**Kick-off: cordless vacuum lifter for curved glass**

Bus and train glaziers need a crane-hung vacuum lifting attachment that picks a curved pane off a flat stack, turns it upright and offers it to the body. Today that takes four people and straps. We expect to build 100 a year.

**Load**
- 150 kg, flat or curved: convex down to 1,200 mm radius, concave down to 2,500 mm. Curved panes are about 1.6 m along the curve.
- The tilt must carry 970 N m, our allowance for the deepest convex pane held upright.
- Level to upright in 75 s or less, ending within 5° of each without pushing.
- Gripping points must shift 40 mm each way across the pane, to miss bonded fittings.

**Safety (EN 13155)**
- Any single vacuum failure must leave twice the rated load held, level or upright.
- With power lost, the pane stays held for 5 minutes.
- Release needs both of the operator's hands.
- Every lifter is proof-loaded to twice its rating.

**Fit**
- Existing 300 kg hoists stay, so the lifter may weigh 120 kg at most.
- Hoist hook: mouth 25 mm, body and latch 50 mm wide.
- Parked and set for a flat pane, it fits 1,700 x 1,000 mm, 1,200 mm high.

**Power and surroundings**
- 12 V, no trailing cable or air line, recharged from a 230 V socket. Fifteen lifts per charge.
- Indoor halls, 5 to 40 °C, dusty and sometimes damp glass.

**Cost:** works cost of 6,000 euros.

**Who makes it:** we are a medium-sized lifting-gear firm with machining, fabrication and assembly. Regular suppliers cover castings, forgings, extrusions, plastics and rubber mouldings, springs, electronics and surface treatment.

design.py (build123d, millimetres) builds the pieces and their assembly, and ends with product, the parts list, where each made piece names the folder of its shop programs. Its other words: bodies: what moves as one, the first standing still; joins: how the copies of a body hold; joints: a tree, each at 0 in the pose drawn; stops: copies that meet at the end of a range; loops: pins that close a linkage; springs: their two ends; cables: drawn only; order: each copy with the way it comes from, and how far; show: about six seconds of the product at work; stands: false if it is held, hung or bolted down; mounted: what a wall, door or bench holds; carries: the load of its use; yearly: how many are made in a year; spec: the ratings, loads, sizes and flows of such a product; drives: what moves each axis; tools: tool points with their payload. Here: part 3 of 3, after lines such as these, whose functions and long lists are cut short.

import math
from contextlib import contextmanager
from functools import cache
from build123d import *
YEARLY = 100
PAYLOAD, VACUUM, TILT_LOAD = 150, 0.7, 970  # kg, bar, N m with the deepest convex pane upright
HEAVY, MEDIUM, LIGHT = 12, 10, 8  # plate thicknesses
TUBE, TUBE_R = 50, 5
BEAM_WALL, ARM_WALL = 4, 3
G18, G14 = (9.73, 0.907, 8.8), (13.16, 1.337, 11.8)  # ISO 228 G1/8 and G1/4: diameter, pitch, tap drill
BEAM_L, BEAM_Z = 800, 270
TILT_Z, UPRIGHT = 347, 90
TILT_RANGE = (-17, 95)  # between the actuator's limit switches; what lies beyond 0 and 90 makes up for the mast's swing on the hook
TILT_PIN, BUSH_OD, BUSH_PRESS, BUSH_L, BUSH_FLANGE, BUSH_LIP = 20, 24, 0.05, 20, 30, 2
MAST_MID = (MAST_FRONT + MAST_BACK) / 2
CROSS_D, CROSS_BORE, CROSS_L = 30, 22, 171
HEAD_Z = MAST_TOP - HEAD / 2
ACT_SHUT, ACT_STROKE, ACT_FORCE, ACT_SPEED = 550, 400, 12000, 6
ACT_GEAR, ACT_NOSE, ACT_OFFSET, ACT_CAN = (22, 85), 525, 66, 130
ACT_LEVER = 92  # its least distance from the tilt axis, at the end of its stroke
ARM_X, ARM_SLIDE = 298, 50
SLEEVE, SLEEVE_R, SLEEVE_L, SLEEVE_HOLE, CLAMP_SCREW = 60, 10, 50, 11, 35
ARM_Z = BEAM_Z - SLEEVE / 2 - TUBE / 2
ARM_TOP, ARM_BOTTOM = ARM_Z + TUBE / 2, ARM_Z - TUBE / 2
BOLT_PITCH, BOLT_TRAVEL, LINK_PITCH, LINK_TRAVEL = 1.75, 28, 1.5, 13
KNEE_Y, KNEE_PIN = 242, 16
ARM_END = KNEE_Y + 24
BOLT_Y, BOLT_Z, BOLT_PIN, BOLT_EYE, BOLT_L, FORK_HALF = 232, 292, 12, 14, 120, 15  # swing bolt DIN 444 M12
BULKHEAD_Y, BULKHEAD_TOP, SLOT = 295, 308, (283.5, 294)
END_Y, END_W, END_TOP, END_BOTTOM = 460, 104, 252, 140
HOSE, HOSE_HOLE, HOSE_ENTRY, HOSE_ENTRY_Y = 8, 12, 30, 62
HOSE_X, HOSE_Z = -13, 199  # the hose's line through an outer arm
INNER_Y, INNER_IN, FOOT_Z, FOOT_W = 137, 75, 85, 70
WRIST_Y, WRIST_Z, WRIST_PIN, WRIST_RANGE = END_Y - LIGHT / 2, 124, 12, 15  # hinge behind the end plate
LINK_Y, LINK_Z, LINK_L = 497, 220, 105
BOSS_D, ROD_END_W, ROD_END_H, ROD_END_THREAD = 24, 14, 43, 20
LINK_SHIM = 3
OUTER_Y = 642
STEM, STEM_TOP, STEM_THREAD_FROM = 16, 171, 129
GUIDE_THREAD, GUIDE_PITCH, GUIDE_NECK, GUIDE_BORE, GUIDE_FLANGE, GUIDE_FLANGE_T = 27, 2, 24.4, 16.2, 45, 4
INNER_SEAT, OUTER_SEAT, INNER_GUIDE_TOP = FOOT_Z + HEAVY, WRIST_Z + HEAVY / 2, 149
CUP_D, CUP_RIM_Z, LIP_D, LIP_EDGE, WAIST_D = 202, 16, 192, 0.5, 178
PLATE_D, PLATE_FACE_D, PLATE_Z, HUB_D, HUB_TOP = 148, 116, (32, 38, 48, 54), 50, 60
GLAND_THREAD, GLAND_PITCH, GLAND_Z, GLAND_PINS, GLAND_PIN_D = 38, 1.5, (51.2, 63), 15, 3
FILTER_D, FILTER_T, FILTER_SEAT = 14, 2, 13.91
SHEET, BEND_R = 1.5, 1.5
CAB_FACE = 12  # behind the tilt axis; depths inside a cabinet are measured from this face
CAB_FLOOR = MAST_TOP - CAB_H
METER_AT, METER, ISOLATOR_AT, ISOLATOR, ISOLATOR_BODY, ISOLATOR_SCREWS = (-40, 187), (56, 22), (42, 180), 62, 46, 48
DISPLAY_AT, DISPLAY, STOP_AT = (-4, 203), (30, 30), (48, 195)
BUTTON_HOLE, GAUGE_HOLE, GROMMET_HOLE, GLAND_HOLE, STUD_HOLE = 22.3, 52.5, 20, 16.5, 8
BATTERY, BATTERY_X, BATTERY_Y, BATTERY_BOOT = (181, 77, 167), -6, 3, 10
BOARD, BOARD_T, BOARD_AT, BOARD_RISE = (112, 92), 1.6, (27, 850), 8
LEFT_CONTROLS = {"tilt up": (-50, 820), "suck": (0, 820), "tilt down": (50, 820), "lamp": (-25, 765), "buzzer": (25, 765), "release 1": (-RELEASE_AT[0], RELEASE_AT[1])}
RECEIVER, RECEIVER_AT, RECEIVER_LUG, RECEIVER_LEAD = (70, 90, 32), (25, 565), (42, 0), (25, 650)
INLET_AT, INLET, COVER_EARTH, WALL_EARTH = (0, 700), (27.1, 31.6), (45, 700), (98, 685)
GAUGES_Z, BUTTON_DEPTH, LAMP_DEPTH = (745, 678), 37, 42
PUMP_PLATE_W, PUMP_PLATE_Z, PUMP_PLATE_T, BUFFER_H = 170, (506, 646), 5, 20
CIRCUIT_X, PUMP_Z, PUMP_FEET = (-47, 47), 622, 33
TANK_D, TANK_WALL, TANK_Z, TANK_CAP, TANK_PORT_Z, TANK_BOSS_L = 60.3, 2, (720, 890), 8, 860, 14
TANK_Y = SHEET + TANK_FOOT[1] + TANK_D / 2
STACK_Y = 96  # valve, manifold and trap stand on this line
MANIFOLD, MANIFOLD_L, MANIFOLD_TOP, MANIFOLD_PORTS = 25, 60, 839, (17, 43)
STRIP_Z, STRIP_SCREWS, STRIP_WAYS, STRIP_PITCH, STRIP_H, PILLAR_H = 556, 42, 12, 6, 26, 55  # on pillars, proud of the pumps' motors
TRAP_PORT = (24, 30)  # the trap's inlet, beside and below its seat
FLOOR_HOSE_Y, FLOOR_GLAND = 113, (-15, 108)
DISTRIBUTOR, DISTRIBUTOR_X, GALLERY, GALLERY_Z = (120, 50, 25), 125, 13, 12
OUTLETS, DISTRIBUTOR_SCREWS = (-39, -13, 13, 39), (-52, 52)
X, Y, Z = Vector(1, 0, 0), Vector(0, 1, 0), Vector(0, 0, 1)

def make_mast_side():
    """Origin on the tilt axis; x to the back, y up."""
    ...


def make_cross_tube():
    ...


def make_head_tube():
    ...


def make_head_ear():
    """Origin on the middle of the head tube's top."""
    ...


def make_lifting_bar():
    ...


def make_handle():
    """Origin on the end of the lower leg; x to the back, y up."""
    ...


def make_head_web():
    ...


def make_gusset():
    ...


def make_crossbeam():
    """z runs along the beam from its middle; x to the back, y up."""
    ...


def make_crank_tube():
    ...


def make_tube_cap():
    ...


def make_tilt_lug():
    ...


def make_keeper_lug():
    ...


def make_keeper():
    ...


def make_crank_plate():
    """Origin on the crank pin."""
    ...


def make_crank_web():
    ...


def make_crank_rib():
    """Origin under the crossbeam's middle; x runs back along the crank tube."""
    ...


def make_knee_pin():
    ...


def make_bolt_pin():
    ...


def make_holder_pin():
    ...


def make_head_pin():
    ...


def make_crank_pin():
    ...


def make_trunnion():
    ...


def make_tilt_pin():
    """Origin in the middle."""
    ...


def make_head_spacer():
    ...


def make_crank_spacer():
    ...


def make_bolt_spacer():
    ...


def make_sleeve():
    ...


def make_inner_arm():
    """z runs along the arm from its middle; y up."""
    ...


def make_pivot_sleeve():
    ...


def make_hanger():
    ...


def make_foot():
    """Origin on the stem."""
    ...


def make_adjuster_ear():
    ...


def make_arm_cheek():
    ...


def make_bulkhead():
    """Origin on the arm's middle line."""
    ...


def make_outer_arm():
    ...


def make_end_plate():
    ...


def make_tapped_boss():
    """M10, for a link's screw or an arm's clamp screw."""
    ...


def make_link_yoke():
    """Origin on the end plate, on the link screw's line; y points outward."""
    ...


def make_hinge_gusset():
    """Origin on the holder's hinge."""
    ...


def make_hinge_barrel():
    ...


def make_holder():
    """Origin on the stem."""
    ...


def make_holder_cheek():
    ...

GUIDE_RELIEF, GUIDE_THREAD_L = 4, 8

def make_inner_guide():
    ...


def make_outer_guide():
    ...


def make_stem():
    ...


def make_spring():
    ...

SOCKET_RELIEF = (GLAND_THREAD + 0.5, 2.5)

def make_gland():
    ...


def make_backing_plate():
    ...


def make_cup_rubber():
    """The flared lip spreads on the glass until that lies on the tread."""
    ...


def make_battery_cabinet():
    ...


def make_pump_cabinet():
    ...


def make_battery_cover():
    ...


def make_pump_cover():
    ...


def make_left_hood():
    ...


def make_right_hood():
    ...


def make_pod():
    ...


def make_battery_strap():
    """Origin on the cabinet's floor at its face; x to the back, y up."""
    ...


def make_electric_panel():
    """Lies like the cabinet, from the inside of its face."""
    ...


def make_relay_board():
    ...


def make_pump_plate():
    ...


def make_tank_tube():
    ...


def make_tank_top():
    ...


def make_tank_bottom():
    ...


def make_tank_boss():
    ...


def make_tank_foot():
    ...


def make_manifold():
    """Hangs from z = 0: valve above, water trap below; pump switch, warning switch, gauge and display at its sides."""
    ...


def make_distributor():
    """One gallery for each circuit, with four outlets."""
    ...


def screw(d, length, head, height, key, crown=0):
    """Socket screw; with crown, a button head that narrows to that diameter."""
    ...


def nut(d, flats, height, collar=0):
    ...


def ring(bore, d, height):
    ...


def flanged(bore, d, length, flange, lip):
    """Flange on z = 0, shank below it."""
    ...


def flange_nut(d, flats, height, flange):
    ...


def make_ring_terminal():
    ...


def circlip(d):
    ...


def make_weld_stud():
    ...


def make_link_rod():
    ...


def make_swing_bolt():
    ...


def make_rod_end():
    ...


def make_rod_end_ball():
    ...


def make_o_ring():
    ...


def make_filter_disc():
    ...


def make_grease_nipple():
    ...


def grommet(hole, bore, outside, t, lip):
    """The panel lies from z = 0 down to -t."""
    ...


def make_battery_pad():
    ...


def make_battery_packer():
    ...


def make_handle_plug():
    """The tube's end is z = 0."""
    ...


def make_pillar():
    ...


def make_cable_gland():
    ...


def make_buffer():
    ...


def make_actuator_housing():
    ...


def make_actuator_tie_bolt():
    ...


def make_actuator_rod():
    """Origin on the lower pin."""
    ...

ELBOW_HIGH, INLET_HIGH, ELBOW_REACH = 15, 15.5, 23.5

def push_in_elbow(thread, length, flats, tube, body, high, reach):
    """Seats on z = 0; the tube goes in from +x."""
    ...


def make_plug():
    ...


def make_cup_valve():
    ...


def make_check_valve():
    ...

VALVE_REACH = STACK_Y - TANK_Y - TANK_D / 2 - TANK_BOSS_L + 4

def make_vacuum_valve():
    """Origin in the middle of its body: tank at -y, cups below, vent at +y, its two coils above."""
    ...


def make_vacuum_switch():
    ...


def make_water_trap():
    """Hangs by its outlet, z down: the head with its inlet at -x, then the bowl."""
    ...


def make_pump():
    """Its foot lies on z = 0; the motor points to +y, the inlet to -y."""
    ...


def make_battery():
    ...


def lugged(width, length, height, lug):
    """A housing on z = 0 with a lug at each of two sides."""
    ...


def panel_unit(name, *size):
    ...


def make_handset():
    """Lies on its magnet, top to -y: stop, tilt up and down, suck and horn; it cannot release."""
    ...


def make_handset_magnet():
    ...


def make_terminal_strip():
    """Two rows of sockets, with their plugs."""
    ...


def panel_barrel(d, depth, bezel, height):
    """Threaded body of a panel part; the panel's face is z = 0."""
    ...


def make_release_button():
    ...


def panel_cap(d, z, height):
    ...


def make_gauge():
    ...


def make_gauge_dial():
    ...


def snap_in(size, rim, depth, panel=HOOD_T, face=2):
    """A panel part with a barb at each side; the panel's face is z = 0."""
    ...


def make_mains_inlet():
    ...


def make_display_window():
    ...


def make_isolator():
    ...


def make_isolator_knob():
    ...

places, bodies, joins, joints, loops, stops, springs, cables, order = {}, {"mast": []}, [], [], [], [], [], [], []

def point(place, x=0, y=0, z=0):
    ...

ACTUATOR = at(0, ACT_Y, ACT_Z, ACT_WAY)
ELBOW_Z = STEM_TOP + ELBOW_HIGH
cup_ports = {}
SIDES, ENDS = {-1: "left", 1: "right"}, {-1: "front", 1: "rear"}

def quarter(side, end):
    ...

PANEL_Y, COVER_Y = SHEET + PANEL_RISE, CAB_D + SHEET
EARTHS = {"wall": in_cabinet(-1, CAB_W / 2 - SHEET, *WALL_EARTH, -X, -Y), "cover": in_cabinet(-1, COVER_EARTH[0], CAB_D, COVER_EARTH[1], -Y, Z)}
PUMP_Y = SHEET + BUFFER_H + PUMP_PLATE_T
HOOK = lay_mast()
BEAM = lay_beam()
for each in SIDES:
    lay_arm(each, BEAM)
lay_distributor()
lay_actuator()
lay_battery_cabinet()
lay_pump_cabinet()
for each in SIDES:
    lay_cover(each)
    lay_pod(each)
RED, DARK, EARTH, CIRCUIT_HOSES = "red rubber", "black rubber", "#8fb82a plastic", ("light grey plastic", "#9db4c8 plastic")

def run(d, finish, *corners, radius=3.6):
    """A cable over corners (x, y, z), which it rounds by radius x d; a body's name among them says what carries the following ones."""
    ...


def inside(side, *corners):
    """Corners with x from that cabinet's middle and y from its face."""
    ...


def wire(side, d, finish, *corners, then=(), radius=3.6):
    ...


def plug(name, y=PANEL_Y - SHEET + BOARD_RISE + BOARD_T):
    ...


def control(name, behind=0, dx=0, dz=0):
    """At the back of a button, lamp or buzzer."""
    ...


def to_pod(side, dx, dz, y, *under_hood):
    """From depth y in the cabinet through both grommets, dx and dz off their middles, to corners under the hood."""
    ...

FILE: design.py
def wire_battery_cabinet():
    post, low, high = CAB_FLOOR + SHEET + BATTERY[2] + BATTERY_BOOT, PANEL_Y + 24, PANEL_Y + 38
    wire(-1, 6, RED, (-84, 23.5, post), (-84, 23.5, 688), (-60, 28, 716), (-60, 28, 732))  # battery to fuse
    wire(-1, 6, DARK, (72, 23.5, post), (72, 23.5, 686), (55, 28, 712), (55, 28, 727))  # battery to fuse block
    wire(-1, 6, RED, (-40, low, 742), (-40, 72, 742), then=to_pod(-1, -3.3, -2.5, 72, (-23.3, 192, -37), (15, 192, -26), (38, 192, -26)))  # fuse to isolator
    wire(-1, 6, RED, (20, low, 738), (20, 74, 738), (0, 74, 776), then=to_pod(-1, 3.3, -2.5, 80, (-16.7, 168, -37), (22, 168, -26), (38, 168, -26)))  # isolator to fuse block
    wire(-1, 6, DARK, (38, low, 738), (38, 74, 738), (38, 74, 784), (38, high, 784))  # fuse block to contactor
    wire(-1, 5, DARK, (58, low, 738), (58, 70, 738), plug("supply", 70), plug("supply"))
    wire(-1, 3, RED, (-60, high - 2, 792), (-60, 64, 792), (-60, 64, 742), (-60, low, 742))  # charger to fuse
    wire(-1, 3, DARK, (-46, high - 2, 792), (-46, 64, 792), (29, 64, 746), (29, low, 746))  # charger to fuse block
    wire(-1, 4, DARK, plug("contactor"), plug("contactor", 70), (52, 70, 784), (52, high, 784))
    wire(-1, 4, DARK, plug("meter"), plug("meter", 58), (-20, 58, 850), then=to_pod(-1, 0, 4.2, 58, (-20, 160, -32), (-40, 190, -36), (-40, 190, -18)))
    gland = inside(-1, (*FLOOR_GLAND, CAB_FLOOR - 24), (*FLOOR_GLAND, 445))
    wire(-1, 8, DARK, (50, high, 762), (50, FLOOR_GLAND[1], 762), (70, FLOOR_GLAND[1], 640), (*FLOOR_GLAND, 560), radius=9, then=[
        *gland, (-160, 35, 398), (-105, -18, 382), (-42, 8, 422), "actuator", (8, 120, 530),
        *(point(ACTUATOR, *p) for p in ((34, 5, 455), (34, -15, 340), (8, -ACT_OFFSET, 265), (8, -ACT_OFFSET, ACT_GEAR[1] + ACT_CAN)))])


def wire_battery_cover():
    """The three leads to the cabinet hang in loops before the battery, so that the cover can be set aside."""
    (x, z), tabs = INLET_AT, COVER_Y - 32
    wire(-1, 7, DARK, plug("cover"), plug("cover", 54), (-22, 54, 730), (-16, 95, 680), (-16, 95, 600), (-70, 95, 600), (-70, 95, 700), (-72, 73, 760), control("tilt up", 26, -2), control("tilt up", 0, -2))
    wire(-1, 5, DARK, (x - 7, tabs, z + 3), (x - 7, 86, z + 3), (x - 7, 86, 580), (-86, 86, 580), (-86, 86, 800), (-76, PANEL_Y + 36, 800))  # inlet to charger
    wire(-1, 3, EARTH, (x + 7, tabs, z + 3), (x + 7, 90, z + 3), (x + 7, 90, 560), (78, 90, 560), (78, 90, 690), (70, 52, 690), then=[point(EARTHS["wall"], reach, 0, 4.8) for reach in (46, 23)])
    wire(-1, 3, EARTH, (x, tabs, z + 7), (x, 92, z + 7), (x + 14, 92, z + 35), (x + 22, 126, z + 41), then=[point(EARTHS["cover"], reach, 0, 4.8) for reach in (41, 23)])
    for a, b in (("tilt up", "suck"), ("suck", "tilt down"), ("tilt down", "buzzer"), ("lamp", "buzzer")):
        turn = 5 * (a != "tilt down")
        wire(-1, 3, DARK, control(a, 0, turn, turn - 5), control(a, 12, turn, turn - 5), control(b, 12, -turn, 5 - turn), control(b, 0, -turn, 5 - turn))
    x, z = LEFT_CONTROLS["release 1"]
    wire(-1, 3, DARK, control("lamp", 0, -5), control("lamp", 12, -5), control("lamp", 12, -5, -30), (-36, 112, 700), (x, 108, 640), (x, 108, z + 9))
    x, z = RECEIVER_LEAD
    wire(-1, 5, DARK, control("buzzer", 0, 2, -5), control("buzzer", 16, 2, -5), control("buzzer", 16, 2, -55), (x, 100, z), (x, COVER_Y + 20, z), (x, COVER_Y + 20, RECEIVER_AT[1] + RECEIVER[1] / 2))


STRIP_Y = PUMP_Y + PILLAR_H


def wire_head():
    """From the board through the head and down between the tanks to the terminal strip."""
    for name, d, dy, dz, x, y, z in (("circuit A", 7, -3.7, 1, -9, 37.5, 545), ("circuit B", 7, 3.7, 1, 9, 45, 560), ("pump cabinet", 4.5, 0, -4.5, -9, 45, 575)):
        way_y, way_z = MAST_MID - CAB_FACE + dy, HEAD_Z + dz
        wire(-1, d, DARK, plug(name), (plug(name)[0], way_y, way_z), then=inside(1, (-84 + dy / 2, way_y, way_z), (-52 + dy, 46 + dy, 904 + dz), (x, y, 904 + dz), (x, y, z), (x, STRIP_Y, z)))


def from_strip(x, y, z):
    """From the strip's upper end up a lane behind the gauges."""
    end = STRIP_Z + STRIP_WAYS * STRIP_PITCH / 2
    return (x, y + 30, end), (x, y + 30, end + 14), (x, y, 650), (x, y, z)


def wire_pump_cabinet():
    upper, lower = (MANIFOLD_TOP - port for port in MANIFOLD_PORTS)
    for s, x, z in zip((-1, 1), CIRCUIT_X, (upper, lower)):
        wire(1, 4, DARK, *from_strip(5 * s, 70, z), (5 * s, STACK_Y - 9, z))  # vacuum switch
        wire(1, 4, DARK, *from_strip(11 * s, 70, upper), (x + 38 * s, 70, upper), (x + 38 * s, STACK_Y - 11, upper))  # warning switch
        wire(1, 4, DARK, *from_strip(11 * s, 62, 882), (11 * s, STACK_Y, 882), (x - 15 * s, STACK_Y, 882))  # both coils of the valve
        wire(1, 5, DARK, (13 * s, 100, 535), (x, 100, 535), (x, PUMP_Y + 56, 535))  # pump
        wire(1, HOSE, CIRCUIT_HOSES[s > 0], (x, TANK_Y + 22, TANK_Z[0] - 30), (x, PUMP_Y + 69, TANK_Z[0] - 30), (x, PUMP_Y + 69, PUMP_Z + 35))  # check valve to pump
    wire(1, 4, DARK, *from_strip(5, 62, 892), then=to_pod(1, 3.5, -2, 104, (-16.5, 170, -38), (10, STOP_AT[1], -38), (STOP_AT[0], STOP_AT[1], -46), (*STOP_AT, -28)))
    wire(1, 3, DARK, *from_strip(-5, 62, 892), then=to_pod(1, 0, 4, 100, (-20, 165, -32), (0, DISPLAY_AT[1] + 5, -40), (0, DISPLAY_AT[1] + 5, -22)))
    wire(1, 4, CIRCUIT_HOSES[0], (-72.5, 112, lower), (-72.5, 127, lower), (-72.5, 121, 888), then=to_pod(1, -3.5, -2, 121, (-23.5, 165, -38), (-12, DISPLAY_AT[1], -44), (-12, DISPLAY_AT[1], -22)), radius=3.3)
    # The three leads to the cover hang in loops, so that it can be set aside
    wire(1, 3, DARK, (7, STRIP_Y + STRIP_H, 583), (7, 128, 583), (60, 128, 600), (86, 128, 690), (86, 80, 690), control("release 2", 20, 4), control("release 2", 0, 4))
    (a, b), back = GAUGES_Z, COVER_Y - 26
    wire(1, 4, CIRCUIT_HOSES[0], (-21.5, STACK_Y, 780), (-21.5, STACK_Y, 720), (-34, 120, 690), (-34, 120, 600), (-66, 122, 600), (-66, 122, 720), (-30, 118, 790), (0, 84, 775), (0, 84, a), (0, back, a), radius=3.3)
    wire(1, 4, CIRCUIT_HOSES[1], (21.5, 112, upper), (21.5, 127, upper), (66, 122, 790), (66, 120, 600), (34, 120, 600), (34, 120, 660), (24, 86, 700), (0, 86, b), (0, back, b), radius=3.3)


def lay_hoses():
    """Each hose has a loop or a bow for the joints that it passes."""
    for k, x in enumerate(CIRCUIT_X):
        inlet = places["Elbow G14 8"][k]
        trap = [point(places["Water trap"][k], -TRAP_PORT[0], 0, TRAP_PORT[1] + z) for z in (-2, 30)]
        run(HOSE, CIRCUIT_HOSES[k], *trap, *inside(1, (x, FLOOR_HOSE_Y, 670), (x, FLOOR_HOSE_Y, 440), (x, 223, 440), (x, 223, 352 - 20 * k)),
            "frame", point(inlet, 100, 0, INLET_HIGH), point(inlet, ELBOW_REACH - 2, 0, INLET_HIGH), radius=5)
    mouth = TUBE / 2 + DISTRIBUTOR[2] + 36
    for side in SIDES:
        arm, x = f"{SIDES[side]} arm", side * ARM_X
        for end in ENDS:
            name, base = f"{SIDES[side]} {ENDS[end]}", quarter(side, end)
            for kind in ("inner", "outer"):
                k = (side * end > 0) ^ (kind == "inner")  # neighbouring cups are on different circuits
                port = cup_ports[f"{name} {kind}"]
                u, z, y = DISTRIBUTOR_X + side * OUTLETS[3 if kind == "outer" else 2], BEAM_Z + GALLERY * (1 - 2 * k), 126 - 10 * k + 20 * (kind == "inner")
                lane = 2 * k + (end > 0)
                start = ["frame", (u, mouth, z), (u, y, z)] + ([(35, y, 236 - 9 * k), (-70, y + 95, 212 - 10 * lane)] if side < 0 else [(u, y, 160 + 14 * k + 20 * (kind == "inner"))])
                elbow = [f"{name} {kind} stem", point(port, ELBOW_REACH + 6, 0, ELBOW_Z), point(port, ELBOW_REACH - 2, 0, ELBOW_Z)]
                if kind == "inner" and end < 0:
                    way_there = [(-140, 60, 215)] * (side < 0) + [arm, (side * (ARM_X - INNER_IN), 0, ELBOW_Z)]
                elif kind == "inner":
                    start = start if side < 0 else [*start[:2], (u, 235, z)]
                    way_there = [arm, (side * (ARM_X - INNER_IN), 235 + 25 * (side < 0), ELBOW_Z)]
                else:
                    under = ARM_BOTTOM - 33 + 5 * end
                    way_there = [(-145, 80, 200 + 6 * end)] * (side < 0) + [arm, (x - side * 65, -25 * end, under), point(base, 4, -25, under), point(base, 4, HOSE_ENTRY_Y - 32, under), point(base, 0, HOSE_ENTRY_Y + 16, ARM_BOTTOM + 16.5),
                                 point(base, 0, 200, HOSE_Z - 0.5), point(base, 0, ARM_END - 10, HOSE_Z - 0.5), f"{name} arm", point(base, 0, BULKHEAD_Y + MEDIUM, ARM_Z),
                                 point(base, HOSE_X, END_Y - 30, HOSE_Z), point(base, HOSE_X, END_Y + 22, HOSE_Z), f"{name} holder", point(base, -28, 535, WRIST_Z + 14),
                                 point(base, -62, 600, WRIST_Z + 14), point(base, -62, OUTER_Y, ELBOW_Z)]
                run(HOSE, CIRCUIT_HOSES[k], *start, *way_there, *elbow, radius=3.4)


wire_battery_cabinet()
wire_battery_cover()
wire_head()
wire_pump_cabinet()
lay_hoses()


def copies(piece, shape):
    return [place * shape for place in places[piece]]


if __name__ == "__main__":
    assembly = Compound(children=[
        *copies("Mast side", make_mast_side()),  # Mast side
        *copies("Cross tube", make_cross_tube()),  # Cross tube
        *copies("Head tube", make_head_tube()),  # Head tube
        *copies("Head ear", make_head_ear()),  # Head ear
        *copies("Lifting bar", make_lifting_bar()),  # Lifting bar
        *copies("Handle", make_handle()),  # Handle
        *copies("Head web", make_head_web()),  # Head web
        *copies("Gusset", make_gusset()),  # Gusset
        *copies("Crossbeam", make_crossbeam()),  # Crossbeam
        *copies("Crank tube", make_crank_tube()),  # Crank tube
        *copies("Tube cap", make_tube_cap()),  # Tube cap
        *copies("Tilt lug", make_tilt_lug()),  # Tilt lug
        *copies("Keeper lug", make_keeper_lug()),  # Keeper lug
        *copies("Keeper", make_keeper()),  # Keeper
        *copies("Crank plate", make_crank_plate()),  # Crank plate
        *copies("Crank web", make_crank_web()),  # Crank web
        *copies("Tilt pin", make_tilt_pin()),  # Tilt pin
        *copies("Head pin", make_head_pin()),  # Head pin
        *copies("Crank pin", make_crank_pin()),  # Crank pin
        *copies("Knee pin", make_knee_pin()),  # Knee pin
        *copies("Bolt pin", make_bolt_pin()),  # Bolt pin
        *copies("Holder pin", make_holder_pin()),  # Holder pin
        *copies("Trunnion", make_trunnion()),  # Trunnion
        *copies("Head spacer", make_head_spacer()),  # Head spacer
        *copies("Crank spacer", make_crank_spacer()),  # Crank spacer
        *copies("Bolt spacer", make_bolt_spacer()),  # Bolt spacer
        *copies("Sleeve", make_sleeve()),  # Sleeve
        *copies("Inner arm", make_inner_arm()),  # Inner arm
        *copies("Pivot sleeve", make_pivot_sleeve()),  # Pivot sleeve
        *copies("Hanger", make_hanger()),  # Hanger
        *copies("Foot", make_foot()),  # Foot
        *copies("Adjuster ear", make_adjuster_ear()),  # Adjuster ear
        *copies("Arm cheek", make_arm_cheek()),  # Arm cheek
        *copies("Bulkhead", make_bulkhead()),  # Bulkhead
        *copies("Outer arm", make_outer_arm()),  # Outer arm
        *copies("End plate", make_end_plate()),  # End plate
        *copies("Tapped boss", make_tapped_boss()),  # Tapped boss
        *copies("Link yoke", make_link_yoke()),  # Link yoke
        *copies("Hinge gusset", make_hinge_gusset()),  # Hinge gusset
        *copies("Hinge barrel", make_hinge_barrel()),  # Hinge barrel
        *copies("Holder", make_holder()),  # Holder
        *copies("Holder cheek", make_holder_cheek()),  # Holder cheek
        *copies("Inner guide", make_inner_guide()),  # Inner guide
        *copies("Outer guide", make_outer_guide()),  # Outer guide
        *copies("Stem", make_stem()),  # Stem
        *copies("Spring", make_spring()),  # Spring
        *copies("Gland", make_gland()),  # Gland
        *copies("Backing plate", make_backing_plate()),  # Backing plate
        *copies("Cup rubber", make_cup_rubber()),  # Cup rubber
        *copies("Battery cabinet", make_battery_cabinet()),  # Battery cabinet
        *copies("Pump cabinet", make_pump_cabinet()),  # Pump cabinet
        *copies("Battery cover", make_battery_cover()),  # Battery cover
        *copies("Pump cover", make_pump_cover()),  # Pump cover
        *copies("Left hood", make_left_hood()),  # Left hood
        *copies("Right hood", make_right_hood()),  # Right hood
        *copies("Pod", make_pod()),  # Pod
        *copies("Battery strap", make_battery_strap()),  # Battery strap
        *copies("Electric panel", make_electric_panel()),  # Electric panel
        *copies("Pump plate", make_pump_plate()),  # Pump plate
        *copies("Relay board", make_relay_board()),  # Relay board
        *copies("Tank tube", make_tank_tube()),  # Tank tube
        *copies("Tank top", make_tank_top()),  # Tank top
        *copies("Tank bottom", make_tank_bottom()),  # Tank bottom
        *copies("Tank boss", make_tank_boss()),  # Tank boss
        *copies("Tank foot", make_tank_foot()),  # Tank foot
        *copies("Manifold", make_manifold()),  # Manifold
        *copies("Distributor", make_distributor()),  # Distributor
        *copies("Crank rib", make_crank_rib()),  # Crank rib
        *copies("Screw M3x6", screw(3, 6, 5.5, 3, 2.5)),  # Screw M3x6
        *copies("Screw M4x6", screw(4, 6, 7, 4, 3)),  # Screw M4x6
        *copies("Screw M4x30", screw(4, 30, 7, 4, 3)),  # Screw M4x30
        *copies("Screw M5x12", screw(5, 12, 8.5, 5, 4)),  # Screw M5x12
        *copies("Screw M8x20", screw(8, 20, 13, 8, 6)),  # Screw M8x20
        *copies("Screw M10x35", screw(10, CLAMP_SCREW, 16, 10, 8)),  # Screw M10x35
        *copies("Button screw M4x8", screw(4, 8, 7.6, 2.2, 2.5, 3.5)),  # Button screw M4x8
        *copies("Button screw M4x10", screw(4, 10, 7.6, 2.2, 2.5, 3.5)),  # Button screw M4x10
        *copies("Button screw M4x16", screw(4, 16, 7.6, 2.2, 2.5, 3.5)),  # Button screw M4x16
        *copies("Button screw M5x8", screw(5, 8, 9.5, 2.75, 3, 4.2)),  # Button screw M5x8
        *copies("Button screw M6x6", screw(6, 6, 10.5, 3.3, 4, 5.2)),  # Button screw M6x6
        *copies("Button screw M6x10", screw(6, 10, 10.5, 3.3, 4, 5.2)),  # Button screw M6x10
        *copies("Link screw", screw(10, 45, 17.5, 5.5, 6, 7.6)),  # Link screw
        *copies("Link rod", make_link_rod()),  # Link rod
        *copies("Lock nut M4", nut(4, 7, 3.2, 1.8)),  # Lock nut M4
        *copies("Nut M10", nut(10, 16, 8.4)),  # Nut M10

        *copies("Nut M12", nut(12, 18, 10.8)),  # Nut M12
        *copies("Stem nut", nut(16, 24, 14.8, 4.8)),  # Stem nut
        *copies("Washer M6", ring(6.4, 12, 1.6)),  # Washer M6
        *copies("Washer M12", ring(13, 24, 2.5)),  # Washer M12
        *copies("Clinch nut M4", flanged(4, 5.4, 0.9, 7.9, 2)),  # Clinch nut M4
        *copies("Clinch nut M5", flanged(5, 6.4, 0.9, 8.7, 2)),  # Clinch nut M5
        *copies("Standoff", ring(3, 4.2, BOARD_RISE)),  # Standoff
        *copies("O-ring", make_o_ring()),  # O-ring
        *copies("Long nut M10", nut(10, 17, 30)),  # Long nut M10
        *copies("Link shim", ring(10.2, 14, LINK_SHIM)),  # Link shim
        *copies("Flange nut M6", flange_nut(6, 10, 6, 14.2)),  # Flange nut M6
        *copies("Flange nut M8", flange_nut(8, 13, 8, 17.9)),  # Flange nut M8
        *copies("Ring terminal", make_ring_terminal()),  # Ring terminal
        *copies("Weld stud", make_weld_stud()),  # Weld stud
        *copies("Circlip 12", circlip(12)),  # Circlip 12
        *copies("Circlip 16", circlip(16)),  # Circlip 16
        *copies("Circlip 20", circlip(20)),  # Circlip 20
        *copies("Circlip 24", circlip(24)),  # Circlip 24
        *copies("Swing bolt", make_swing_bolt()),  # Swing bolt
        *copies("Rod end", make_rod_end()),  # Rod end
        *copies("Rod end ball", make_rod_end_ball()),  # Rod end ball
        *copies("Tilt bush", flanged(TILT_PIN, BUSH_OD + BUSH_PRESS, BUSH_L, BUSH_FLANGE, BUSH_LIP)),  # Tilt bush
        *copies("Grease nipple", make_grease_nipple()),  # Grease nipple
        *copies("Filter disc", make_filter_disc()),  # Filter disc
        *copies("Actuator housing", make_actuator_housing()),  # Actuator housing
        *copies("Actuator tie bolt", make_actuator_tie_bolt()),  # Actuator tie bolt
        *copies("Actuator rod", make_actuator_rod()),  # Actuator rod
        *copies("Elbow G18 8", push_in_elbow(G18, 6, 13, HOSE, 15, ELBOW_HIGH, ELBOW_REACH)),  # Elbow G18 8
        *copies("Elbow G14 8", push_in_elbow(G14, 7, 16, HOSE, 15, INLET_HIGH, ELBOW_REACH)),  # Elbow G14 8
        *copies("Elbow G18 4", push_in_elbow(G18, 6, 13, 4, 10.5, 13, 18.5)),  # Elbow G18 4
        *copies("Plug", make_plug()),  # Plug
        *copies("Cup valve", make_cup_valve()),  # Cup valve
        *copies("Check valve", make_check_valve()),  # Check valve
        *copies("Vacuum valve", make_vacuum_valve()),  # Vacuum valve
        *copies("Vacuum switch", make_vacuum_switch()),  # Vacuum switch
        *copies("Warning switch", make_vacuum_switch()),  # Warning switch
        *copies("Water trap", make_water_trap()),  # Water trap
        *copies("Pump", make_pump()),  # Pump
        *copies("Buffer", make_buffer()),  # Buffer
        *copies("Battery", make_battery()),  # Battery
        *copies("Battery pad", make_battery_pad()),  # Battery pad
        *copies("Battery packer", make_battery_packer()),  # Battery packer
        *copies("Handle plug", make_handle_plug()),  # Handle plug
        *copies("Pillar", make_pillar()),  # Pillar
        *copies("Receiver", lugged(*RECEIVER, RECEIVER_LUG)),  # Receiver
        *copies("Handset", make_handset()),  # Handset
        *copies("Handset magnet", make_handset_magnet()),  # Handset magnet
        *copies("Charger", panel_unit("Charger", 44, 102, 36)),  # Charger
        *copies("Main fuse", panel_unit("Main fuse", 36, 20, 24)),  # Main fuse
        *copies("Contactor", panel_unit("Contactor", 52, 40, 38)),  # Contactor
        *copies("Fuse block", panel_unit("Fuse block", 52, 22, 24)),  # Fuse block
        *copies("Terminal strip", make_terminal_strip()),  # Terminal strip
        *copies("Grommet", grommet(GROMMET_HOLE, 15, 25, SHEET, 2)),  # Grommet
        *copies("Arm grommet", grommet(HOSE_ENTRY, 24, 37, BEAM_WALL, 2.2)),  # Arm grommet
        *copies("Cable gland", make_cable_gland()),  # Cable gland
        *copies("Gland nut", nut(16, 22, 5)),  # Gland nut
        *copies("Isolator", make_isolator()),  # Isolator
        *copies("Isolator knob", make_isolator_knob()),  # Isolator knob
        *copies("Battery meter", snap_in(METER, 2, 20)),  # Battery meter
        *copies("Vacuum display", snap_in(DISPLAY, 4, 24)),  # Vacuum display
        *copies("Display window", make_display_window()),  # Display window
        *copies("Stop button", panel_barrel(22, 30, 26, 4)),  # Stop button
        *copies("Stop cap", panel_cap(27, 4, 12)),  # Stop cap
        *copies("Push button", panel_barrel(22, BUTTON_DEPTH, 25, 2.2)),  # Push button
        *copies("Button cap", panel_cap(18, 2.2, 1)),  # Button cap
        *copies("Suck button", panel_barrel(22, BUTTON_DEPTH, 25, 2.2)),  # Suck button
        *copies("Suck cap", panel_cap(18, 2.2, 1)),  # Suck cap
        *copies("Release button", make_release_button()),  # Release button
        *copies("Release cap", panel_cap(18, 2.2, 1)),  # Release cap
        *copies("Green lamp", panel_barrel(22, LAMP_DEPTH, 29, 12)),  # Green lamp
        *copies("Buzzer", panel_barrel(22, LAMP_DEPTH, 29, 12)),  # Buzzer
        *copies("Mains inlet", make_mains_inlet()),  # Mains inlet
        *copies("Lamp nut", ring(22, 29, 5)),  # Lamp nut
        *copies("Panel nut", nut(22, 25, 3)),  # Panel nut
        *copies("Gauge", make_gauge()),  # Gauge
        *copies("Gauge dial", make_gauge_dial()),  # Gauge dial
        *copies("Gauge ring", ring(52, 60, 6)),  # Gauge ring
    ])

S235, S355, C45, CRMO, FREE = "mild steel S235", "structural steel S355", "steel C45", "alloy steel 42CrMo4", "free-cutting steel 11SMnPb30"
DC01, GALVANISED, ALUMINIUM, POM = "steel DC01", "galvanised steel DX51D", "aluminium 6061-T6", "acetal (POM)"
YELLOW, GREY, ZINC, BLACK = "#f0ac08 paint", "grey paint", "zinc steel", "blackened steel"
ACTUATOR_UNIT = "electric linear actuator 12 V 22 A, 12000 N, 6 mm/s, stroke 400, self-locking, with adjustable limit switches, upper eye 20, lower eye 16, IP54"
TILT_SWING = TILT_RANGE[1] - TILT_RANGE[0]
TILT_TORQUE, TILT_SPEED = ACT_FORCE * ACT_LEVER / 1000, round(TILT_SWING * ACT_SPEED / ACT_STROKE, 1)
ROD_END = "female rod end M10, right-hand, bore 10, 14 kN"
ISOLATOR_UNIT = "battery isolator switch 12 V 100 A"
DISPLAY_UNIT = "snap-in digital vacuum display 12 V 30 mA, 4 mm push-in"
STOP_UNIT = "latching stop button, 22 mm, 1 NC, 12 V 5 A"
BUTTON_UNIT = "momentary push button, 22 mm, 1 NO, 12 V 5 A"
SUCK_UNIT = "momentary push button, green, 22 mm, 1 NO, 12 V 5 A"
RELEASE_UNIT = "momentary push button with a high guard collar, red, 22 mm, 1 NO, 12 V 5 A"
HANDSET_UNIT = "handset of a two-channel safety radio control, 4 keys and a latching stop, with its cells, and a magnet in its back"
GAUGE_UNIT = "panel vacuum gauge 52, -1 to 0 bar, 4 mm push-in"


def thread(d, pitch, start, along, length, male=False):
    return {"male": male, "d": d, "pitch": pitch, "from": list(start), "to": list(Vector(*start) + along * length)}


def made(folder, material, finish, threads=None):
    return {"folder": folder, "material": material, "finish": finish, **({"threads": threads} if threads else {})}


def unit(name, material, finish, grams, *threads):
    return {"bought": name, "material": material, "finish": finish, "grams": grams, **({"threads": list(threads)} if threads else {})}


def clip(name, grams):
    return {**unit("shaft circlip DIN 471 " + name, "spring steel", BLACK, grams), "flexible": True}


def rubber_ring(name, grams):
    return {**unit("rubber grommet for a " + name, "rubber", "black rubber", grams), "flexible": True}


def air(inlet, outlet, bore=5):
    return {"of": "air", "bar": VACUUM, "in": inlet, "out": outlet, "bore": bore}


SHOWN_CURVE = (12, 6)


def nuts_for(curve, angle):
    """How far the nuts that carry arm and holder are run out to lower them by these angles."""
    a, b, lever = math.radians(curve), math.radians(angle), LINK_Y - WRIST_Y
    bolt = (BOLT_Z - ARM_Z) * math.sin(a) - (KNEE_Y - BOLT_Y) * (1 - math.cos(a))
    link = math.hypot(lever * (1 - math.cos(b)), LINK_Z - WRIST_Z + lever * math.sin(b)) - (LINK_Z - WRIST_Z)
    return {"pull nut": round(360 * bolt / BOLT_PITCH), "link lock nut": round(360 * link / LINK_PITCH)}


def all_arms(values):
    return {f"{side} {end} {name}": value for side in SIDES.values() for end in ENDS.values() for name, value in values.items()}


product = {
    "name": "Vacuum lifter for curved glass",
    "yearly": YEARLY,
    "pieces": {
        "Mast side": made("mast_side", S355, YELLOW),
        "Cross tube": made("cross_tube", S235, YELLOW, [thread(6, 1, (CROSS_D / 2, 0, CROSS_L / 2), -X, 4)]),
        "Head tube": made("head_tube", S235, YELLOW),
        "Head ear": made("head_ear", S355, YELLOW),
        "Lifting bar": made("lifting_bar", S355, YELLOW),
        "Handle": made("handle", S235, YELLOW),
        "Head web": made("head_web", S235, YELLOW),
        "Gusset": made("gusset", S235, YELLOW),
        "Crossbeam": made("crossbeam", S355, YELLOW),
        "Crank tube": made("crank_tube", S355, YELLOW),
        "Tube cap": made("tube_cap", S235, YELLOW),
        "Tilt lug": made("tilt_lug", S355, YELLOW),
        "Keeper lug": made("keeper_lug", S355, YELLOW),
        "Keeper": made("keeper", S235, YELLOW),
        "Crank plate": made("crank_plate", S355, YELLOW),
        "Crank web": made("crank_web", S235, YELLOW),
        "Tilt pin": made("tilt_pin", C45, ZINC),  # quenched and tempered
        "Head pin": made("head_pin", CRMO, ZINC),
        "Crank pin": made("crank_pin", CRMO, ZINC),
        "Knee pin": made("knee_pin", C45, ZINC),
        "Bolt pin": made("bolt_pin", C45, ZINC),  # quenched and tempered
        "Holder pin": made("holder_pin", C45, ZINC),
        "Trunnion": made("trunnion", C45, YELLOW),
        "Head spacer": made("head_spacer", POM, "white plastic"),
        "Crank spacer": made("crank_spacer", POM, "white plastic"),
        "Bolt spacer": made("bolt_spacer", FREE, ZINC),
        "Sleeve": made("sleeve", S355, YELLOW),
        "Inner arm": made("inner_arm", S355, YELLOW),
        "Pivot sleeve": made("pivot_sleeve", S235, YELLOW),
        "Hanger": made("hanger", S235, YELLOW),
        "Foot": made("foot", S235, YELLOW, [thread(GUIDE_THREAD, GUIDE_PITCH, (0, 0, 0), Z, HEAVY)]),
        "Adjuster ear": made("adjuster_ear", S235, YELLOW),
        "Arm cheek": made("arm_cheek", S235, YELLOW),
        "Bulkhead": made("bulkhead", S355, YELLOW),
        "Outer arm": made("outer_arm", S355, YELLOW),
        "End plate": made("end_plate", S235, YELLOW),
        "Tapped boss": made("tapped_boss", S235, YELLOW),
        "Link yoke": made("link_yoke", S355, YELLOW),
        "Hinge gusset": made("hinge_gusset", S355, YELLOW),
        "Hinge barrel": made("hinge_barrel", S235, YELLOW),
        "Holder": made("holder", S355, YELLOW, [thread(GUIDE_THREAD, GUIDE_PITCH, (0, 0, 0), Z, HEAVY)]),
        "Holder cheek": made("holder_cheek", S355, YELLOW),
        "Inner guide": made("inner_guide", FREE, ZINC, [thread(GUIDE_THREAD, GUIDE_PITCH, (0, 0, INNER_SEAT - GUIDE_RELIEF), -Z, GUIDE_THREAD_L, True)]),
        "Outer guide": made("outer_guide", FREE, ZINC, [thread(GUIDE_THREAD, GUIDE_PITCH, (0, 0, OUTER_SEAT - GUIDE_RELIEF), -Z, GUIDE_THREAD_L, True)]),
        "Stem": made("stem", C45, ZINC, [thread(STEM, 2, (0, 0, STEM_TOP), -Z, STEM_TOP - STEM_THREAD_FROM, True), thread(*G18[:2], (0, 0, STEM_TOP), -Z, 9)]),
        "Spring": made("spring", "spring steel", "spring steel"),
        "Gland": made("gland", "brass C360", "nickel", [thread(GLAND_THREAD, GLAND_PITCH, (0, 0, GLAND_Z[0]), Z, GLAND_Z[1] - GLAND_Z[0], True)]),
        "Backing plate": made("backing_plate", ALUMINIUM, "aluminium", [thread(GLAND_THREAD, GLAND_PITCH, (0, 0, HUB_TOP), -Z, HUB_TOP - GLAND_Z[0] - SOCKET_RELIEF[1])]),
        "Cup rubber": made("cup_rubber", "rubber NBR", "black rubber"),
        "Battery cabinet": made("battery_cabinet", DC01, YELLOW),
        "Pump cabinet": made("pump_cabinet", DC01, YELLOW),
        "Battery cover": made("battery_cover", DC01, YELLOW),
        "Pump cover": made("pump_cover", DC01, YELLOW),
        "Left hood": made("left_hood", DC01, YELLOW),
        "Right hood": made("right_hood", DC01, YELLOW),
        "Pod": made("pod", DC01, YELLOW),
        "Battery strap": made("battery_strap", GALVANISED, ZINC),
        "Electric panel": made("electric_panel", GALVANISED, ZINC),
        "Pump plate": made("pump_plate", ALUMINIUM, "aluminium"),
        "Relay board": made("relay_board", "FR4", "green plastic"),
        "Tank tube": made("tank_tube", S235, GREY),
        "Tank top": made("tank_top", S235, GREY),
        "Tank bottom": made("tank_bottom", S235, GREY),
        "Tank boss": made("tank_boss", S235, GREY),
        "Tank foot": made("tank_foot", S235, GREY),
        "Manifold": made("manifold", ALUMINIUM, "aluminium"),
        "Distributor": made("distributor", ALUMINIUM, "aluminium"),
        "Crank rib": made("crank_rib", S355, YELLOW),
        "Screw M3x6": {"bought": "ISO4762 M3x6"},
        "Screw M4x6": {"bought": "ISO4762 M4x6", "finish": BLACK},
        "Screw M4x30": {"bought": "ISO4762 M4x30"},
        "Screw M5x12": {"bought": "ISO4762 M5x12"},
        "Screw M8x20": {"bought": "ISO4762 M8x20", "finish": BLACK},
        "Screw M10x35": {"bought": "ISO4762 M10x35", "finish": BLACK},
        "Button screw M4x8": {"bought": "ISO7380 M4x8"},
        "Button screw M4x10": {"bought": "ISO7380 M4x10"},
        "Button screw M4x16": {"bought": "ISO7380 M4x16"},
        "Button screw M5x8": {"bought": "ISO7380 M5x8"},
        "Button screw M6x6": {"bought": "ISO7380 M6x6", "finish": BLACK},
        "Button screw M6x10": {"bought": "ISO7380 M6x10"},
        "Link screw": {"bought": "ISO7380 M10x45", "finish": ZINC},  # class 10.9
        "Link rod": {"bought": "ROD M10x105"},
        "Lock nut M4": {"bought": "ISO10511 M4"},
        "Nut M10": {"bought": "ISO4032 M10"},
        "Nut M12": {"bought": "ISO4032 M12"},
        "Stem nut": {"bought": "ISO7040 M16"},
        "Washer M6": {"bought": "ISO7089 M6"},
        "Washer M12": {"bought": "ISO7089 M12"},
        "Clinch nut M4": {"bought": "CLINCH M4"},
        "Clinch nut M5": {"bought": "CLINCH M5"},
        "Standoff": {"bought": "STANDOFF M3x8"},
        "O-ring": {"bought": "ORING 28x2"},
        "Long nut M10": unit("coupling nut DIN 6334 M10 x 30", "steel", ZINC, 42, thread(10, 1.5, (0, 0, 0), Z, 30)),
        "Link shim": unit("spacer ring 10 x 14 x 3", "steel", ZINC, 2),
        "Flange nut M6": unit("serrated flange nut M6, class 8, zinc plated, DIN 6923", "steel", ZINC, 3, thread(6, 1, (0, 0, 0), Z, 6)),
        "Flange nut M8": unit("serrated flange nut M8, class 8, zinc plated, DIN 6923", "steel", ZINC, 8, thread(8, 1.25, (0, 0, 0), Z, 8)),
        "Ring terminal": unit("ring terminal 1.5 mm2, M6, for the earth wire", "copper", "nickel", 1),
        "Weld stud": unit("weld stud M6 x 12, ISO 13918 PT, steel 4.8, copper plated", "mild steel S235", "copper plated steel", 2.3, thread(6, 1, (0, 0, 2), Z, 10, True)),
        "Circlip 12": clip("12 x 1, groove 11.5 x 1.1", 0.5),
        "Circlip 16": clip("16 x 1, groove 15.2 x 1.1", 0.8),
        "Circlip 20": clip("20 x 1.2, groove 19 x 1.3", 1.3),
        "Circlip 24": clip("24 x 1.2, groove 22.9 x 1.3", 1.8),
        "Swing bolt": unit("swing bolt DIN 444 M12 x 120, 8.8, threaded to the eye", "steel", ZINC, 120, thread(12, 1.75, (0, 0, -15), -Z, BOLT_L - 15, True)),
        "Rod end": unit(ROD_END, "zinc steel", ZINC, 55, thread(10, 1.5, (0, 0, -ROD_END_H), Z, ROD_END_THREAD)),
        "Rod end ball": unit(ROD_END, "bearing steel", "chrome", 17),
        "Tilt bush": unit("flanged bronze bush 20 x 24 x 20, flange 30 x 2", "phosphor bronze", "bronze", 31),
        "Grease nipple": unit("grease nipple M6, short thread", "steel", ZINC, 3, thread(6, 1, (0, 0, 0), -Z, 3.8, True)),
        "Filter disc": unit("sintered bronze filter disc 14 x 2, 80 micron", "sintered bronze", "bronze", 2),
        "Actuator housing": unit(ACTUATOR_UNIT, "aluminium and steel", "black paint", 4700),
        "Actuator tie bolt": unit(ACTUATOR_UNIT, "steel", ZINC, 20),
        "Actuator rod": unit(ACTUATOR_UNIT, "stainless steel", "stainless steel", 1600),
        "Elbow G18 8": unit("push-in elbow G1/8, 8 mm tube, swivelling, 10 bar", "brass", "nickel", 14, thread(*G18[:2], (0, 0, 0), -Z, 6, True)),
        "Elbow G14 8": unit("push-in elbow G1/4, 8 mm tube, swivelling, 10 bar", "brass", "nickel", 20, thread(*G14[:2], (0, 0, 0), -Z, 7, True)),
        "Elbow G18 4": unit("push-in elbow G1/8, 4 mm tube, swivelling, 10 bar", "brass", "nickel", 9, thread(*G18[:2], (0, 0, 0), -Z, 6, True)),
        "Plug": unit("blanking plug G1/8 with seal", "brass", "nickel", 8, thread(*G18[:2], (0, 0, 0), -Z, 6, True)),
        "Cup valve": unit("mini shut-off valve G1/8, 8 mm push-in", "brass", "nickel", 42, thread(*G18[:2], (0, 0, 0), -Z, 6, True)),
        "Check valve": unit("vacuum check valve G1/4 with 8 mm push-in elbow", "brass", "nickel", 45, thread(*G14[:2], (0, 0, 0), -Z, 7, True)),
        "Vacuum valve": unit("bistable vacuum solenoid valve 3/2, two coils 12 V 6 W, keeps its position without current", "brass", "black plastic", 240, thread(*G14[:2], (0, -VALVE_REACH, 0), -Y, 7, True), thread(*G18[:2], (0, 0, MANIFOLD_TOP - TANK_PORT_Z), -Z, 6, True)),
        "Vacuum switch": unit("vacuum switch G1/8, opens at -70 kPa, closes at -62 kPa, 12 V 2 A", "brass", "brass", 60, thread(*G18[:2], (0, 0, 0), -Z, 6, True)),
        "Warning switch": unit("vacuum switch G1/8, closes on vacuum at -58 kPa, opens at -55 kPa, 12 V 2 A", "brass", "brass", 60, thread(*G18[:2], (0, 0, 0), -Z, 6, True)),
        "Water trap": unit("vacuum filter with water trap bowl, G1/8, 8 mm push-in", "PC", "grey plastic", 45, thread(*G18[:2], (0, 0, 0), -Z, 6, True)),
        "Pump": unit("diaphragm vacuum pump 12 V 4 A, 32 L/min, -85 kPa", "aluminium and steel", "dark grey paint", 1050),
        "Buffer": unit("rubber buffer mount 20 x 20 M6, two tapped holes", "rubber NR", "black rubber", 17, thread(6, 1, (0, 0, 0), Z, 6), thread(6, 1, (0, 0, BUFFER_H), -Z, 6)),
        "Battery": unit("sealed lead battery 12 V 24 Ah, 181 x 77 x 167, with terminal boots", "lead in ABS", "black plastic", 6500),
        "Battery pad": unit("self-adhesive foam strip 20 x 6, 60 long", "EPDM foam", "black rubber", 1),
        "Battery packer": unit("self-adhesive foam block 50 x 100 x 13, hard", "EPDM foam", "black rubber", 12),
        "Handle plug": unit("push-in end plug for tube 20 x 1.5", "TPE", "black rubber", 2),
        "Pillar": unit("hexagon spacer M4 x 55, male and female", "steel", ZINC, 17, thread(4, 0.7, (0, 0, 0), -Z, 6, True), thread(4, 0.7, (0, 0, PILLAR_H), -Z, 9)),
        "Receiver": unit("receiver of a two-channel safety radio control, 12 V 50 mA, 4 relay outputs and a stop relay, IP65", "PA6 V0", "black plastic", 220),
        "Handset": unit(HANDSET_UNIT, "PA6", "black plastic", 155),
        "Handset magnet": unit(HANDSET_UNIT, "neodymium magnet", "nickel", 30),
        "Charger": unit("battery charger 230 V to 12 V 3 A, class II, with a 5 A fuse in its plus lead", "PC V0", "black plastic", 260),
        "Main fuse": unit("MIDI fuse holder with 40 A fuse", "PA6 V0", "black plastic", 35),
        "Contactor": unit("interlocked reversing contactor 12 V 40 A", "PA6 V0", "black plastic", 190),
        "Fuse block": unit("blade fuse block 12 V 60 A with minus bar, fuses 30 A and 15 A", "PA6 V0", "grey plastic", 70),
        "Terminal strip": unit("24-way plug-in terminal strip in two rows, 12 A, with coded plugs", "PA6 V0", "grey plastic", 110),
        "Grommet": rubber_ring("20 mm hole, 20 x 15, 1.5 mm panel", 1.9),
        "Arm grommet": rubber_ring("30 mm hole, 30 x 24, 4 mm panel", 4),
        "Cable gland": unit("cable gland M16 x 1.5 for 8 mm cable", "PA6", "black plastic", 8, thread(16, 1.5, (0, 0, 0), -Z, 8, True)),
        "Gland nut": unit("gland lock nut M16 x 1.5", "PA6", "black plastic", 2, thread(16, 1.5, (0, 0, 0), Z, 5)),
        "Isolator": unit(ISOLATOR_UNIT, "PA6 V0", "light grey plastic", 120),
        "Isolator knob": unit(ISOLATOR_UNIT, "PA6 V0", "#e8321e plastic", 20),
        "Battery meter": unit("snap-in battery meter 12 V 20 mA", "ABS", "dark grey plastic", 22),
        "Vacuum display": unit(DISPLAY_UNIT, "PBT", "white plastic", 40),
        "Display window": unit(DISPLAY_UNIT, "PC", "dark grey plastic", 1),
        "Stop button": unit(STOP_UNIT, "PA6", "#7a1410 plastic", 25, thread(22, 1, (0, 0, 0), -Z, 16, True)),
        "Stop cap": unit(STOP_UNIT, "PC", "#8c1712 plastic", 5),
        "Push button": unit(BUTTON_UNIT, "stainless steel", "stainless steel", 25, thread(22, 1, (0, 0, 0), -Z, 16, True)),
        "Button cap": unit(BUTTON_UNIT, "PC", "black plastic", 2),
        "Suck button": unit(SUCK_UNIT, "stainless steel", "stainless steel", 25, thread(22, 1, (0, 0, 0), -Z, 16, True)),
        "Suck cap": unit(SUCK_UNIT, "PC", "green plastic", 2),
        "Release button": unit(RELEASE_UNIT, "stainless steel", "stainless steel", 45, thread(22, 1, (0, 0, 0), -Z, 16, True)),
        "Release cap": unit(RELEASE_UNIT, "PC", "#e8321e plastic", 2),
        "Green lamp": unit("signal lamp 22 mm, LED, 12 V 20 mA, green, screw terminals", "PC", "green plastic", 18, thread(22, 1.5, (0, 0, 0), -Z, 16, True)),
        "Buzzer": unit("power-loss buzzer with its own cell and an arming input, 22 mm, 12 V 20 mA", "PC", "black plastic", 30, thread(22, 1.5, (0, 0, 0), -Z, 16, True)),
        "Mains inlet": unit("IEC appliance inlet C14, 10 A, with fuse, snap-in, 1.5 mm panel", "PA6 V0", "black plastic", 17),
        "Lamp nut": unit("panel ring nut M22 x 1.5", "PA6", "black plastic", 2, thread(22, 1.5, (0, 0, 0), Z, 5)),
        "Panel nut": unit("panel nut M22 x 1 for buttons", "brass", "nickel", 4, thread(22, 1, (0, 0, 0), Z, 3)),
        "Gauge": unit(GAUGE_UNIT, "steel", "chrome", 85, thread(52, 1.5, (0, 0, 0), -Z, 14, True)),
        "Gauge dial": unit(GAUGE_UNIT, "aluminium", "white paint", 4),
        "Gauge ring": unit("lock ring M52 x 1.5", "PA6", "black plastic", 5, thread(52, 1.5, (0, 0, 0), Z, 6)),
    },
    "bodies": bodies,
    "joins": joins,
    "joints": joints,
    "loops": loops,
    "stops": stops,
    "springs": springs,
    "cables": cables,
    "order": order,
    "drives": [{"joint": "tilt", "by": ["Actuator housing-1", "Actuator rod-1"], "rated": TILT_TORQUE, "peak": TILT_TORQUE, "speed": TILT_SPEED, "brake": True}],  # the screw locks itself
    "tools": [{"on": BEAM, "at": [0, 0, -5], "payload_kg": PAYLOAD}],
    "stands": False,
    "mounted": [HOOK],
    "show": [
        {"move": all_arms(nuts_for(*SHOWN_CURVE)), "seconds": 0.5},
        {"move": all_arms(dict(zip(("curve", "angle"), SHOWN_CURVE))), "seconds": 1},
        {"move": {"tilt": UPRIGHT}, "seconds": 2},
        {"move": {"tilt": 0}, "seconds": 1.5},
        {"move": all_arms({"curve": 0, "angle": 0}), "seconds": 1},
        {"move": all_arms(nuts_for(0, 0)), "seconds": 0.5},
    ],
    "carries": [{"on": [f"Backing plate-{k + 1}" for k in range(len(places["Backing plate"]))], "newtons": round(9.81 * PAYLOAD)}],
    "spec": {
        "grams": 92000,
        "size": [BEAM_L, 2 * OUTER_Y + CUP_D, None],
        "volts": 12,
        "work": [{"drive": "actuator stroke", "by": "motor", "out": "tilt", "travel": TILT_SWING, "newtons": 1000 * TILT_LOAD, "rated": ACT_FORCE}],
        "loads": [{"in": "Tank tube-1", "bar": VACUUM}],
        "flows": [
            air(point(places["Stem"][0], z=PLATE_Z[0] + FILTER_T + 1), point(places["Stem"][0], ELBOW_REACH - 2, 0, ELBOW_Z)),  # cup, ball, stem
            air(point(places["Cup valve"][0], z=36), point(places["Elbow G14 8"][0], ELBOW_REACH - 2, 0, INLET_HIGH)),  # distributor
            air(point(places["Water trap"][0], -TRAP_PORT[0], 0, TRAP_PORT[1] - 2), point(places["Check valve"][0], 22, 0, 30), 4),  # trap, manifold, valve, tank
        ],
    },
}
